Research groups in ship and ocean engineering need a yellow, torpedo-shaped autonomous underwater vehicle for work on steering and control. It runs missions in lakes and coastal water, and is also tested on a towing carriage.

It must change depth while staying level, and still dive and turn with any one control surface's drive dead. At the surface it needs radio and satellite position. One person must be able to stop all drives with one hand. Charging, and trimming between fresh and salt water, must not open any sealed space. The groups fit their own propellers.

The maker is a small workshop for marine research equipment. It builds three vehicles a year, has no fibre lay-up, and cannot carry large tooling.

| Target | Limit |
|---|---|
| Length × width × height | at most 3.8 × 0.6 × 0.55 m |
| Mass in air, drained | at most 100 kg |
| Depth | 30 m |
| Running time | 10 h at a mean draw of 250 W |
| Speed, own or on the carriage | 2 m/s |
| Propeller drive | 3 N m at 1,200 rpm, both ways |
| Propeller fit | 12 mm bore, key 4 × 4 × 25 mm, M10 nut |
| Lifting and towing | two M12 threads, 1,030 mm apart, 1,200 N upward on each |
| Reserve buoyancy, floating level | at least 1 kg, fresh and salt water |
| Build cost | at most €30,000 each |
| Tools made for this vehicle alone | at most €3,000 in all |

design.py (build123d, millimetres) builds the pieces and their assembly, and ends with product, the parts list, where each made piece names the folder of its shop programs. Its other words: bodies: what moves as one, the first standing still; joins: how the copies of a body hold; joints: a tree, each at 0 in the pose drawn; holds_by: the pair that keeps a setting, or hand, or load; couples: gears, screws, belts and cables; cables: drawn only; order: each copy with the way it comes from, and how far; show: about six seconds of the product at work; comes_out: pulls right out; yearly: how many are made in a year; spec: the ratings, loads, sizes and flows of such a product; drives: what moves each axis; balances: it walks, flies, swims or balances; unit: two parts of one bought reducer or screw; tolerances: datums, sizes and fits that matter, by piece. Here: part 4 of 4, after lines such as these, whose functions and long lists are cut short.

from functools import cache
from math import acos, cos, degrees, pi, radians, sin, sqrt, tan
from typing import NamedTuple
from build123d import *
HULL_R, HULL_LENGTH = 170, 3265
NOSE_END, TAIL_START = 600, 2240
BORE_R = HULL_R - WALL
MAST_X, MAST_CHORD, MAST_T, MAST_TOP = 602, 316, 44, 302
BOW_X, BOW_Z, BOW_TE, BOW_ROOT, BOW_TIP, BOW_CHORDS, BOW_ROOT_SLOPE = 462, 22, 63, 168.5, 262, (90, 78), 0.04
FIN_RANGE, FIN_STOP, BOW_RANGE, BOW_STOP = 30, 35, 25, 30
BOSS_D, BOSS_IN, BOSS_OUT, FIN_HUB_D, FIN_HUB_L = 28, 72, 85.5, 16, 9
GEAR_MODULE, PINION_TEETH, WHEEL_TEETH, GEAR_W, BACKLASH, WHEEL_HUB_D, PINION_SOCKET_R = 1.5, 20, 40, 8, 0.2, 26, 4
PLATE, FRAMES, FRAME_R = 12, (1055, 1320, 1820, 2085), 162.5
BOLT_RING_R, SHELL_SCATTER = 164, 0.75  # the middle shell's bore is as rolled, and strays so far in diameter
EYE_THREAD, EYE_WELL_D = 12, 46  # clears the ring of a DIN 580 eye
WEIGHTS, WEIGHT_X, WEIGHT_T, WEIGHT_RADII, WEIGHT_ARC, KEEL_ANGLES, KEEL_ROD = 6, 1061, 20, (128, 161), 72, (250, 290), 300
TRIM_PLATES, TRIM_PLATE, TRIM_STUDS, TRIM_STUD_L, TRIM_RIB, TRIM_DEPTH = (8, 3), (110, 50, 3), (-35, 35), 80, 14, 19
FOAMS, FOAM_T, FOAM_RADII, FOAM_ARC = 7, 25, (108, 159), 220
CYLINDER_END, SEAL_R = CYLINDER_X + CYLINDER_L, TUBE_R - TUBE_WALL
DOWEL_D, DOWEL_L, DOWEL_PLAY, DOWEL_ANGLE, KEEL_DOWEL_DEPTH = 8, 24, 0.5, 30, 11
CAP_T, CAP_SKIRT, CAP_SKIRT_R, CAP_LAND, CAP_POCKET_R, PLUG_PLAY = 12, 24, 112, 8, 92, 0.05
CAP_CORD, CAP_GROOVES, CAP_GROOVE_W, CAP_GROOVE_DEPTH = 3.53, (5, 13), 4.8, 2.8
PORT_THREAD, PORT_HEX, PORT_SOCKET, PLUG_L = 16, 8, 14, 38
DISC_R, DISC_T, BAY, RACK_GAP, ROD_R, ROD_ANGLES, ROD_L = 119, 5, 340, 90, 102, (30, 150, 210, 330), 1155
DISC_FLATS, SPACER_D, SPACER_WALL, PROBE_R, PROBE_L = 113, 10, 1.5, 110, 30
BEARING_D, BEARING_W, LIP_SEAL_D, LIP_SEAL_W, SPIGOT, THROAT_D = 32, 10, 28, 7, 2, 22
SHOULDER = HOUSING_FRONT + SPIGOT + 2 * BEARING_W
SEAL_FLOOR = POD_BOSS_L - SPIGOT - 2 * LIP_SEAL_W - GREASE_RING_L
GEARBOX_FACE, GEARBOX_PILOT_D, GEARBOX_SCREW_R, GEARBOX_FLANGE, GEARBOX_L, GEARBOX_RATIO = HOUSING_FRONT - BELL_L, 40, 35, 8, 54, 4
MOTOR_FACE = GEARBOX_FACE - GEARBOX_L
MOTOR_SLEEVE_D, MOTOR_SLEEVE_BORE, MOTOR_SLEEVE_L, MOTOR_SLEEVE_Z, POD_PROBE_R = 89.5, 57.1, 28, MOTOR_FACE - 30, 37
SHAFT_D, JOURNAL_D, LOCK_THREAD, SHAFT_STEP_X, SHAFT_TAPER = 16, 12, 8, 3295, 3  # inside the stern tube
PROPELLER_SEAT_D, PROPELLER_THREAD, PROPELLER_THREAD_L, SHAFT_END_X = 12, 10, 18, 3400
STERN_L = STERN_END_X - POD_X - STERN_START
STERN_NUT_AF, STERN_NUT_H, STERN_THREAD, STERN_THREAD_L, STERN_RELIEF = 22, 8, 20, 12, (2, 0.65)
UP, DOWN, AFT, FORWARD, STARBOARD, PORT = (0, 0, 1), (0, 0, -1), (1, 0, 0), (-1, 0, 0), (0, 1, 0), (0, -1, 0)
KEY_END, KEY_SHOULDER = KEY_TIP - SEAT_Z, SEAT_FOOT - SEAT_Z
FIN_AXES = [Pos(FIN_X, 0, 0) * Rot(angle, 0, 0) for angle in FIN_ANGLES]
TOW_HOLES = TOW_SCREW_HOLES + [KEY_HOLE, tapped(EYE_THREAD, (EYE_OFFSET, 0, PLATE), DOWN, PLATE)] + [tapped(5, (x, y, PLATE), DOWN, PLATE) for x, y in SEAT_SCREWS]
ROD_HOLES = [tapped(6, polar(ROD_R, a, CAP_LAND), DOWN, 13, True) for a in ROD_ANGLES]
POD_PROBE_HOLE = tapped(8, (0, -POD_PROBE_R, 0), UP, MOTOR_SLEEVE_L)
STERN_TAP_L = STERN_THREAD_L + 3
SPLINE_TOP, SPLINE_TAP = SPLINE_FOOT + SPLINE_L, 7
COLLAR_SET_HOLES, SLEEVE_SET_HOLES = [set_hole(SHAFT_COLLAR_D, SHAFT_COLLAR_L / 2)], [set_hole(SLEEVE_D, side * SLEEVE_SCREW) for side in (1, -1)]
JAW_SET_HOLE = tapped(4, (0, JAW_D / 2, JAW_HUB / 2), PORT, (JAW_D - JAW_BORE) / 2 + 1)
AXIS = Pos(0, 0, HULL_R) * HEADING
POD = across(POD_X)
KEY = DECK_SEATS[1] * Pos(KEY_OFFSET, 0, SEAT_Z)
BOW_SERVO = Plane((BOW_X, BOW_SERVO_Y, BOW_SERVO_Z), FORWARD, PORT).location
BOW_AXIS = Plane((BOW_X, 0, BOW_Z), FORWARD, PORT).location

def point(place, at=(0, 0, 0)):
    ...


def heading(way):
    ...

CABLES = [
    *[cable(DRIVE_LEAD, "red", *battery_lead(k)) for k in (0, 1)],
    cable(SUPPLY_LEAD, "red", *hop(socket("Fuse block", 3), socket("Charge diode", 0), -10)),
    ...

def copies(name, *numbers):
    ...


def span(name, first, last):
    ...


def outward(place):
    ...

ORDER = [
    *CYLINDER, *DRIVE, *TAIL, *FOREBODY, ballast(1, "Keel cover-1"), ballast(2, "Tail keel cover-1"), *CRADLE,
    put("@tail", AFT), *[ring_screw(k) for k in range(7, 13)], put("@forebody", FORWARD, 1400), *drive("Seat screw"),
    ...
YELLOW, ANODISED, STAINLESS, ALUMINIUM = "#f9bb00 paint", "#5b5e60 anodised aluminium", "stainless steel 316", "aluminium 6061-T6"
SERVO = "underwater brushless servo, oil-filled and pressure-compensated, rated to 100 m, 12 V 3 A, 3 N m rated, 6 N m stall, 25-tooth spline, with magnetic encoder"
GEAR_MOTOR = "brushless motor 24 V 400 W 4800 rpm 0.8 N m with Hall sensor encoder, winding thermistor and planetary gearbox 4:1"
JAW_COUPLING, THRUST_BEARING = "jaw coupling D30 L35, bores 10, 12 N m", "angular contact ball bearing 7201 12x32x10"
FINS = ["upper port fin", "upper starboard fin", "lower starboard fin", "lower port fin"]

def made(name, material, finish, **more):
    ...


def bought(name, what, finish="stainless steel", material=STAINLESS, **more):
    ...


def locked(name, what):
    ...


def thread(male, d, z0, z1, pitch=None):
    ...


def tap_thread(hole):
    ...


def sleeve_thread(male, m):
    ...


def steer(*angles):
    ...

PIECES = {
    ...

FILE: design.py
    **made("Magnetic key", "acetal (POM)", "white plastic", set=True),
    **made("Tail frame", "PA12", "dark grey plastic"), **made("Bow frame", "PA12", "dark grey plastic"), **made("Bush", "acetal (POM)", "black plastic"),
    **made("Fin stock", STAINLESS, "stainless steel"), **made("Bow stock", STAINLESS, "stainless steel"), **made("Fin coupling", STAINLESS, "stainless steel"),
    **made("Servo hub", STAINLESS, "stainless steel"), **made("Coupling slider", "phosphor bronze", "bronze"),
    **made("Servo carrier", ALUMINIUM, ANODISED), **made("Bow bracket", "aluminium 5052-H32", ANODISED), **made("Charging bracket", "aluminium 5052-H32", ANODISED),
    **made("Bow pinion", STAINLESS, "stainless steel"), **made("Bow gear", "phosphor bronze", "bronze"),
    **made("Joint ring", ALUMINIUM, ANODISED), **made("Bolt ring", ALUMINIUM, ANODISED), **made("Saddle", ALUMINIUM, ANODISED), **made("Strap", ALUMINIUM, ANODISED),
    **made("Forward bolt ring", ALUMINIUM, ANODISED), **made("Locating lug", ALUMINIUM, ANODISED), **made("Towing shim", STAINLESS, "stainless steel"),
    **made("Liner", "rubber EPDM", "black rubber"), **made("Battery buffer", "rubber EPDM", "black rubber"),
    **made("Rail", ALUMINIUM, ANODISED), **made("Trim weight", STAINLESS, "stainless steel"), **made("Trim plate", STAINLESS, "stainless steel"),
    **made("Buoyancy foam", "foam", "#4a3a28 plastic"),  # rigid and closed-celled, good for 60 m
    **made("Towing plate", STAINLESS, "stainless steel", threads=[tap_thread(hole._replace(depth=PLATE + 1)) for hole in TOW_HOLES if hole.kind == "tap"]),
    **made("Pressure tube", ALUMINIUM, ANODISED), **made("Tube flange", ALUMINIUM, ANODISED), **made("Forward cap", ALUMINIUM, ANODISED),

    **made("Aft cap", ALUMINIUM, ANODISED, threads=[tap_thread(hole) for hole in ROD_HOLES]),
    **made("Rack disc", "acetal (POM)", "white plastic"), **made("Long spacer", ALUMINIUM, "aluminium"), **made("Short spacer", ALUMINIUM, "aluminium"),
    **made("Power tray", ALUMINIUM, "aluminium"), **made("Control tray", ALUMINIUM, "aluminium"), **made("Battery tray", ALUMINIUM, "aluminium"),
    **made("Battery strap", "aluminium 5052-H32", "aluminium"), **made("Controller board", "FR4", "green plastic"),
    **made("Drive frame", ALUMINIUM, ANODISED), **made("Bearing housing", ALUMINIUM, ANODISED), **made("Pod tube", ALUMINIUM, ANODISED), **made("Pod cap", ALUMINIUM, ANODISED),
    **made("Motor sleeve", ALUMINIUM, "aluminium", threads=[tap_thread(POD_PROBE_HOLE._replace(depth=MOTOR_SLEEVE_L + 1))]), **made("Grease ring", "acetal (POM)", "white plastic"),
    **made("Motor bell", ALUMINIUM, "aluminium"), **made("Seal plate", STAINLESS, "stainless steel"),
    **made("Stern tube", STAINLESS, "stainless steel", threads=[thread(False, STERN_THREAD, STERN_L, STERN_L - STERN_TAP_L, 1)]),
    **made("Stern nut", "phosphor bronze", "bronze", threads=[thread(True, STERN_THREAD, -STERN_THREAD_L, -STERN_RELIEF[0], 1)]),  # fitted with thread lock
    **made("Stern bush", "PTFE", "white plastic"), **made("Propeller shaft", STAINLESS, "stainless steel"),
    **bought("Servo case", SERVO, "#c4521a anodised aluminium", ALUMINIUM, grams=88),
    **bought("Servo output", SERVO, grams=6, threads=[thread(False, 3, SPLINE_TOP, SPLINE_TOP - SPLINE_TAP)]),
    **bought("Motor stator", GEAR_MOTOR, "black paint", "mild steel S235", grams=1150), **bought("Motor rotor", GEAR_MOTOR, "steel", "steel C45", grams=450),
    **bought("Gearbox housing", GEAR_MOTOR, "steel", "steel C45", grams=620), **bought("Gearbox output", GEAR_MOTOR, "steel", "steel C45", grams=260),
    **bought("Coupling hub", JAW_COUPLING, "aluminium", ALUMINIUM, grams=23, threads=[tap_thread(JAW_SET_HOLE)]),
    **bought("Coupling spider", "polyurethane spider for jaw coupling D30", "red plastic", "TPU", grams=5),
    **bought("Thrust bearing outer ring", THRUST_BEARING, "steel", "bearing steel 100Cr6", grams=25), **bought("Thrust bearing inner ring", THRUST_BEARING, "steel", "bearing steel 100Cr6", grams=11),
    **bought("Lip seal", "rotary shaft lip seal NBR 16x28x7 for 5 bar, stainless spring", "black rubber", "rubber NBR", grams=5),
    **bought("Cap O-ring", "ORING 234x3.53", "black rubber", "rubber NBR"), **bought("Pod O-ring", "ORING 86x3", "black rubber", "rubber NBR"),
    **bought("Key O-ring", "ORING 12.5x2", "black rubber", "rubber EPDM"),
    **bought("Shaft collar", "shaft collar DIN 705 A 10, stainless", grams=18, threads=[tap_thread(hole) for hole in COLLAR_SET_HOLES]),
    **bought("Bow sleeve", "rigid shaft coupling D24 L45, bores 10, stainless", grams=130, threads=[tap_thread(hole) for hole in SLEEVE_SET_HOLES]),
    **bought("Connector", "wet-mate bulkhead connector M10, keyed, 8 poles 5 A, with face seal", grams=38, threads=[thread(True, 10, 0, -PORT_THREAD), sleeve_thread(True, 10)]),
    **bought("Power connector", "wet-mate bulkhead connector M16, keyed, 3 poles 30 A, with face seal", grams=85, threads=[thread(True, 16, 0, -PORT_THREAD), sleeve_thread(True, 16)]),
    **bought("Cable plug", "wet-mate cable plug, keyed, 5 A, with locking sleeve", "black rubber", "acetal (POM)", grams=14, threads=[sleeve_thread(False, 10)]),
    **bought("Power plug", "wet-mate cable plug, keyed, 30 A, with locking sleeve", "black rubber", "acetal (POM)", grams=28, threads=[sleeve_thread(False, 16)]),
    **bought("Charging connector", "wet-mate bulkhead connector M12, keyed, 2 poles 15 A and Ethernet, with face seal", grams=50, threads=[thread(True, 12, 0, -PORT_THREAD), sleeve_thread(True, 12)]),
    **bought("Charging plug", "wet-mate cable plug, keyed, 15 A and Ethernet, with locking sleeve", "black rubber", "acetal (POM)", grams=18, threads=[sleeve_thread(False, 12)]),
    **bought("Charging socket", "wet-mate panel socket M12, keyed, 15 A and Ethernet, moulded on its lead", grams=50, threads=[thread(True, 12, 0, -PORT_THREAD), sleeve_thread(True, 12)]),
    **bought("Blanking plug", "dummy plug for the charging socket, with locking sleeve", "black rubber", "acetal (POM)", grams=18, threads=[sleeve_thread(False, 12)]),
    **bought("Antenna connector", "underwater bulkhead connector M10, coaxial 50 ohm, with face seal", grams=38, threads=[thread(True, 10, 0, -PORT_THREAD), sleeve_thread(True, 10)]),
    **bought("Antenna plug", "underwater cable plug, coaxial 50 ohm, with locking sleeve", "black rubber", "acetal (POM)", grams=14, threads=[sleeve_thread(False, 10)]),
    **bought("Vacuum plug", "vacuum test port and pressure relief vent M10, with face seal", grams=35, threads=[thread(True, 10, 0, -PORT_THREAD)]),
    **bought("Depth sensor", "pressure sensor 0 to 30 bar, I2C, 5 V, M10 with face seal", grams=30, threads=[thread(True, 10, 0, -PORT_THREAD)]),
    **bought("Leak probe", "leak probe M8, 5 V", "blue plastic", "PA6", grams=4, threads=[thread(True, 8, 0, -PROBE_L)]),
    **bought("Reed switch", "reed switch M8, normally open, 0.5 A, closes at 1.5 mT", "black plastic", "PA6", grams=5, threads=[thread(True, 8, 0, -PROBE_L)]),
    **bought("Antenna", "potted antenna 915 MHz", "black plastic", "ABS", grams=20),
    **bought("GNSS receiver", "potted GNSS receiver with helical antenna and compass, 5 V, RS-485, rated to 100 m", "black plastic", "ABS", grams=35),
    **bought("Acoustic locator", "acoustic pinger 37.5 kHz, self-contained, started by water, rated to 300 m, with M5 stud", "orange paint", ALUMINIUM, grams=60, threads=[thread(True, 5, 0, -PLATE)]),
    **bought("Battery", "lithium-ion battery pack 7S16P 25.2 V 56 Ah with protection (BMS) and thermistor", "blue plastic", "PVC", grams=5900),
    **bought("Fuse block", "fuse block 32 V with 50 A current sensor: 40 A each battery, 30 A drive, 15 A converter, 15 A charging, 1 A sensing", "black plastic", "PA6", grams=130),
    **bought("Charge diode", "ideal diode module 60 V 20 A", "aluminium", ALUMINIUM, grams=35),
    **bought("Contactor", "contactor 36 V 50 A, coil 12 V 3 W", "dark grey plastic", "PA6", grams=190),
    **bought("Motor driver", "brushless motor driver 18 to 36 V 30 A with Hall inputs and speed output", "#b02020 anodised aluminium", ALUMINIUM, grams=280),
    **bought("Converter", "DC-DC converter 18 to 36 V in, 12 V 20 A out, with remote enable", "aluminium", ALUMINIUM, grams=260),
    **bought("Computer", "single-board computer 12 V 8 W in a finned case", "dark grey paint", ALUMINIUM, grams=240),
    **bought("Radio", "long-range radio modem 915 MHz 12 V 1 W, with antenna socket", "aluminium", ALUMINIUM, grams=50),
    **bought("Inertial sensor", "inertial sensor, RS-485, 5 V", "orange paint", ALUMINIUM, grams=45),
    **bought("Anode", "zinc disc anode 34 x 14", "zinc", "zinc", grams=80), **bought("Small anode", "zinc disc anode 22 x 10", "zinc", "zinc", grams=22),
    "Key magnet": {"bought": "MAGNET 10x10"},  # N42, epoxy-coated
    "Standoff": {"bought": "STANDOFF M3x12"}, **bought("Insert", "INSERT M5x10"),
    **bought("Stop pin", "half-length grooved pin ISO 8745 6 x 28, cold-drawn stainless", grams=6), **bought("Keel rod", f"ROD M8x{KEEL_ROD}"), **bought("Tie rod", f"ROD M6x{ROD_L}"),
    **locked("Trim stud", f"ROD M5x{TRIM_STUD_L}"), **bought("Trim nut", "ISO7040 M5"), **locked("Socket nut", "ISO4035 M12"), **bought("Small anode screw", "ISO4762 M5x16"),
    **bought("Keel nut", "ISO7040 M8"), **bought("Rack nut", "ISO7040 M6"), **locked("Lock nut", "ISO4035 M12x1"), **locked("Probe nut", "ISO4035 M8"),
    **bought("Cap screw", "ISO4762 M6x30"), **bought("Ring screw", "ISO4762 M6x20"), **locked("Clamp screw", "ISO4762 M6x25"), **locked("Lug screw", "ISO4762 M6x25"), **bought("Dowel", f"ISO2338 {DOWEL_D}x{DOWEL_L}"),
    **bought("Rail screw", "ISO10642 M6x20"), **bought("Towing plate screw", "ISO10642 M6x25"), **bought("Seat screw", "ISO7380 M5x12"), **bought("Cover screw", "ISO10642 M5x12"),
    **bought("Mast screw", "ISO4762 M5x16"), **locked("Frame screw", "ISO4762 M5x16"), **locked("Gearbox screw", "ISO4762 M5x16"), **locked("Bracket screw", "ISO4762 M5x12"),
    **bought("Anode screw", "ISO4762 M5x20"), **locked("Pod screw", "ISO4762 M5x20"), **locked("Carrier screw", "ISO4762 M5x20"), **locked("Bell screw", "ISO4762 M5x50"),
    **locked("Seal plate screw", "ISO4762 M4x16"), **locked("Pod tube screw", "ISO10642 M4x12"), **locked("Servo screw", "ISO4762 M3x8"), **locked("Set screw", "ISO4026 M5x8"), **locked("Coupling screw", "ISO4026 M4x6"),
    **locked("Spline screw", "ISO7380 M3x6"), **bought("Board screw", "ISO7380 M3x6"), **bought("Strap screw", "ISO7380 M4x6"), **bought("Module screw", "ISO7380 M4x8"),
}

INSERT_HOSTS = [host for host, count in (("Tail frame", 10), ("Bow frame", 2), ("Mast", 2), ("Keel frame", 4), ("Tail keel frame", 4), ("Keel cover", 2), ("Tail keel cover", 2), ("Short hatch frame", 4), ("Long hatch frame", 4)) for _ in range(count)]
JOINS = [
    # The shells' halves are solvent-cemented and faired; their frames are bonded with gap-filling methacrylate; stocks and antenna are potted in epoxy on the bench
    ["Port nose shell-1", "Starboard nose shell-1", "glue"], ["Port tail shell-1", "Starboard tail shell-1", "glue"],
    *[[f"{side} nose shell-1", frame, "glue"] for side in ("Port", "Starboard") for frame in ("Bow frame-1", "Joint ring-1")],
    *[[f"{side} tail shell-1", frame, "glue"] for side in ("Port", "Starboard") for frame in ("Tail frame-1", "Joint ring-2", "Tail collar-1", "Short hatch frame-1", "Long hatch frame-1", "Tail keel frame-1")],
    *[["Middle shell-1", frame, "glue"] for frame in ("Forward bolt ring-1", "Deck seat-1", "Deck seat-2", "Keel frame-1")],
    ["Antenna-1", "Mast-1", "glue"], ["GNSS receiver-1", "Mast-1", "glue"], ["Motor sleeve-1", "Motor stator-1", "glue"], ["Magnetic key-1", "Key magnet-1", "stake"],
    *[[f"Tail fin-{k}", f"Fin stock-{k}", "glue"] for k in range(1, 5)], *[[f"Bow plane-{k}", f"Bow stock-{k}", "glue"] for k in (1, 2)],
    *[[f"Stop pin-{k}", f"Fin coupling-{k}", "press"] for k in range(1, 5)], ["Stop pin-5", "Bow gear-1", "press"],
    *[[f"Bush-{k}", "Tail frame-1" if k <= 8 else "Bow frame-1", "press"] for k in range(1, 11)],
    *[[f"Insert-{k}", f"{host}-1", "press"] for k, host in enumerate(INSERT_HOSTS, 1)],  # knurled and melted in
    *[[f"Dowel-{k}", f"Tube flange-{flange}", "press"] for k, flange in enumerate((1, 2, 2), 1)],  # m6 in H7, with retaining compound
    *[[f"Standoff-{k}", "Control tray-1", "press"] for k in range(1, 5)],
    *[[f"Liner-{k}", f"Saddle-{k}", "glue"] for k in range(1, 5)], *[[f"Liner-{k + 4}", f"Strap-{k}", "glue"] for k in range(1, 5)],
    *[[f"Liner-{k}", "Pressure tube-1", "clamp"] for k in range(1, 9)],
    ["Buoyancy foam-1", "Joint ring-2", "glue"], *[[f"Buoyancy foam-{k + 1}", f"Buoyancy foam-{k}", "glue"] for k in range(1, FOAMS)],
    *[[f"Battery buffer-{k + 1}", f"Battery-{k // 2 + 1}", "glue"] for k in range(4)],
    # TIG welds, dressed flush inside
    ["Tube flange-1", "Pressure tube-1", "weld"], ["Tube flange-2", "Pressure tube-1", "weld"],
    ["Stern tube-1", "Seal plate-1", "glue"],  # retaining compound, cured upright with the shaft and the stern bush as its mandrel
    ["Lip seal-1", "Bearing housing-1", "press"], ["Lip seal-2", "Bearing housing-1", "press"],  # their rubber cases are 0.2 over the bore
    ["Stern bush-1", "Stern nut-1", "snap"],  # its seat is a press fit too
]

product = {
    "name": "X-tail autonomous underwater vehicle (AUV)",
    "yearly": 3,
    "pieces": PIECES,
    "bodies": {
        "hull": ["Middle shell-1"],
        **{name: [f"{piece}-{k + 1}" for piece in ("Tail fin", "Fin stock", "Fin coupling", "Coupling slider", "Servo hub", "Stop pin", "Set screw", "Spline screw", "Servo output")] for k, name in enumerate(FINS)},
        "bow planes": [*copies("Bow plane", 1, 2), *copies("Bow stock", 1, 2), "Bow sleeve-1", "Bow gear-1", "Stop pin-5", "Shaft collar-1", *span("Set screw", 5, 8)],
        "bow pinion": ["Bow pinion-1", "Servo output-5", "Spline screw-5"],
        "propeller shaft": ["Propeller shaft-1", "Lock nut-1", "Gearbox output-1", "Coupling spider-1", *copies("Coupling hub", 1, 2), *copies("Coupling screw", 1, 2), *copies("Thrust bearing inner ring", 1, 2)],
        "rotor": ["Motor rotor-1"],
        "key": ["Magnetic key-1", "Key magnet-1", "Key O-ring-1"],
    },
    "joins": JOINS,
    "joints": [
        *[{"name": name, "type": "hinge", "on": "hull", "moves": name, "at": point(AXIS * axis, (0, 0, BOSS_IN)), "axis": heading(outward(axis)), "range": [-FIN_RANGE, FIN_RANGE]} for name, axis in zip(FINS, FIN_AXES)],
        {"name": "bow planes", "type": "hinge", "on": "hull", "moves": "bow planes", "at": point(AXIS * BOW_AXIS), "axis": heading(STARBOARD), "range": [-BOW_RANGE, BOW_RANGE]},
        {"name": "bow pinion", "type": "hinge", "on": "hull", "moves": "bow pinion", "at": point(AXIS * BOW_SERVO), "axis": heading(STARBOARD)},
        {"name": "propeller shaft", "type": "hinge", "on": "hull", "moves": "propeller shaft", "at": point(AXIS * POD, (0, 0, SHOULDER)), "axis": heading(AFT)},
        {"name": "rotor", "type": "hinge", "on": "hull", "moves": "rotor", "at": point(AXIS * POD, (0, 0, MOTOR_FACE)), "axis": heading(AFT)},
        {"name": "key", "type": "slide", "on": "hull", "moves": "key", "at": point(AXIS * KEY), "axis": UP, "range": [0, -KEY_END], "comes_out": True, "holds_by": ["Key O-ring-1", "Towing plate-2"]},
    ],
    "couples": [
        {"follows": "bow pinion", "drive": "bow planes", "ratio": -WHEEL_TEETH / PINION_TEETH, "between": ["Bow pinion-1", "Bow gear-1"]},
        {"follows": "rotor", "drive": "propeller shaft", "ratio": GEARBOX_RATIO, "between": ["Motor rotor-1", "Gearbox output-1"], "unit": True},
    ],
    "drives": [
        *[{"joint": name, "by": [f"Servo case-{k + 1}", f"Servo output-{k + 1}"], "rated": 3, "peak": 6, "speed": 60} for k, name in enumerate(FINS)],
        {"joint": "bow planes", "by": ["Servo case-5", "Servo output-5"], "rated": 2, "peak": 11, "speed": 30},  # the soft flanks of the gears set the lasting torque
        {"joint": "propeller shaft", "by": ["Motor stator-1", "Motor rotor-1"], "rated": 3, "peak": 4, "speed": 7200},  # it ends bare, and gives thrust once a propeller is fitted
    ],
    "balances": True,  # it swims; ashore it lies in a cradle
    "tolerances": {
        "Propeller shaft": {"features": [{"at": [JOURNAL_D / 2, 0, SHOULDER - BEARING_W], "size": "js6"}, {"at": [SHAFT_D / 2, 0, SEAL_FLOOR + LIP_SEAL_W], "size": "h7", "ra": 0.4}]},
        "Bearing housing": {"features": [{"at": [BEARING_D / 2, 0, SHOULDER - BEARING_W], "size": "H7"}, {"at": [LIP_SEAL_D / 2, 0, SEAL_FLOOR + LIP_SEAL_W], "size": "H8"}]},
        "Middle shell": {"features": [{"at": [TAIL_START - PLATE / 2, 0, -BORE_R], "size": [-SHELL_SCATTER, SHELL_SCATTER]}]},
        "Tube flange": {"features": [{"at": [SEAL_R, 0, CAP_SKIRT / 2], "size": "H8", "ra": 0.8}]},
        **{cap: {"features": [{"at": [SEAL_R - PLUG_PLAY, 0, CAP_SKIRT - 3], "size": "h8"}, *[{"at": [SEAL_R - CAP_GROOVE_DEPTH, 0, z + CAP_GROOVE_W / 2], "size": "h9", "ra": 1.6} for z in CAP_GROOVES]]}
           for cap in ("Forward cap", "Aft cap")},
    },
    "cables": CABLES,
    "order": ORDER,
    "show": [
        {"move": {"propeller shaft": 720, "bow planes": -BOW_RANGE, **steer(-25, 25, 25, -25)}, "seconds": 1.2},
        {"move": {"propeller shaft": 1620, "bow planes": BOW_RANGE, **steer(25, -25, -25, 25)}, "seconds": 1.7},
        {"move": {"propeller shaft": 2340, "bow planes": 0, **steer(-30, -30, 30, 30)}, "seconds": 1.2},
        {"move": {"propeller shaft": 3060, **steer(30, 30, -30, -30)}, "seconds": 1.2},
        {"move": {"propeller shaft": 3600, **steer(0, 0, 0, 0)}, "seconds": 0.9},
    ],
    "spec": {
        "size": [SHAFT_END_X, 2 * BOW_TIP, HULL_R + MAST_TOP + MAST_T / 2],
        "grams": 90000,
        "volts": 25.2, "watts": 250, "run_hours": 10, "ip": 68, "depth_m": 30, "rpm": 1200, "use": "underwater, wet",
        "mates": [["Propeller shaft-1", f"M{PROPELLER_THREAD}"], *[[f"Towing plate-{k}", f"M{EYE_THREAD}"] for k in (1, 2)]],
        # Lifted out full of water it weighs about 240 kg
        "loads": [{"joint": "propeller shaft", "newton_metres": 3}, *[{"on": f"Towing plate-{k}", "newtons": 1200, "way": UP} for k in (1, 2)]],
    },
}
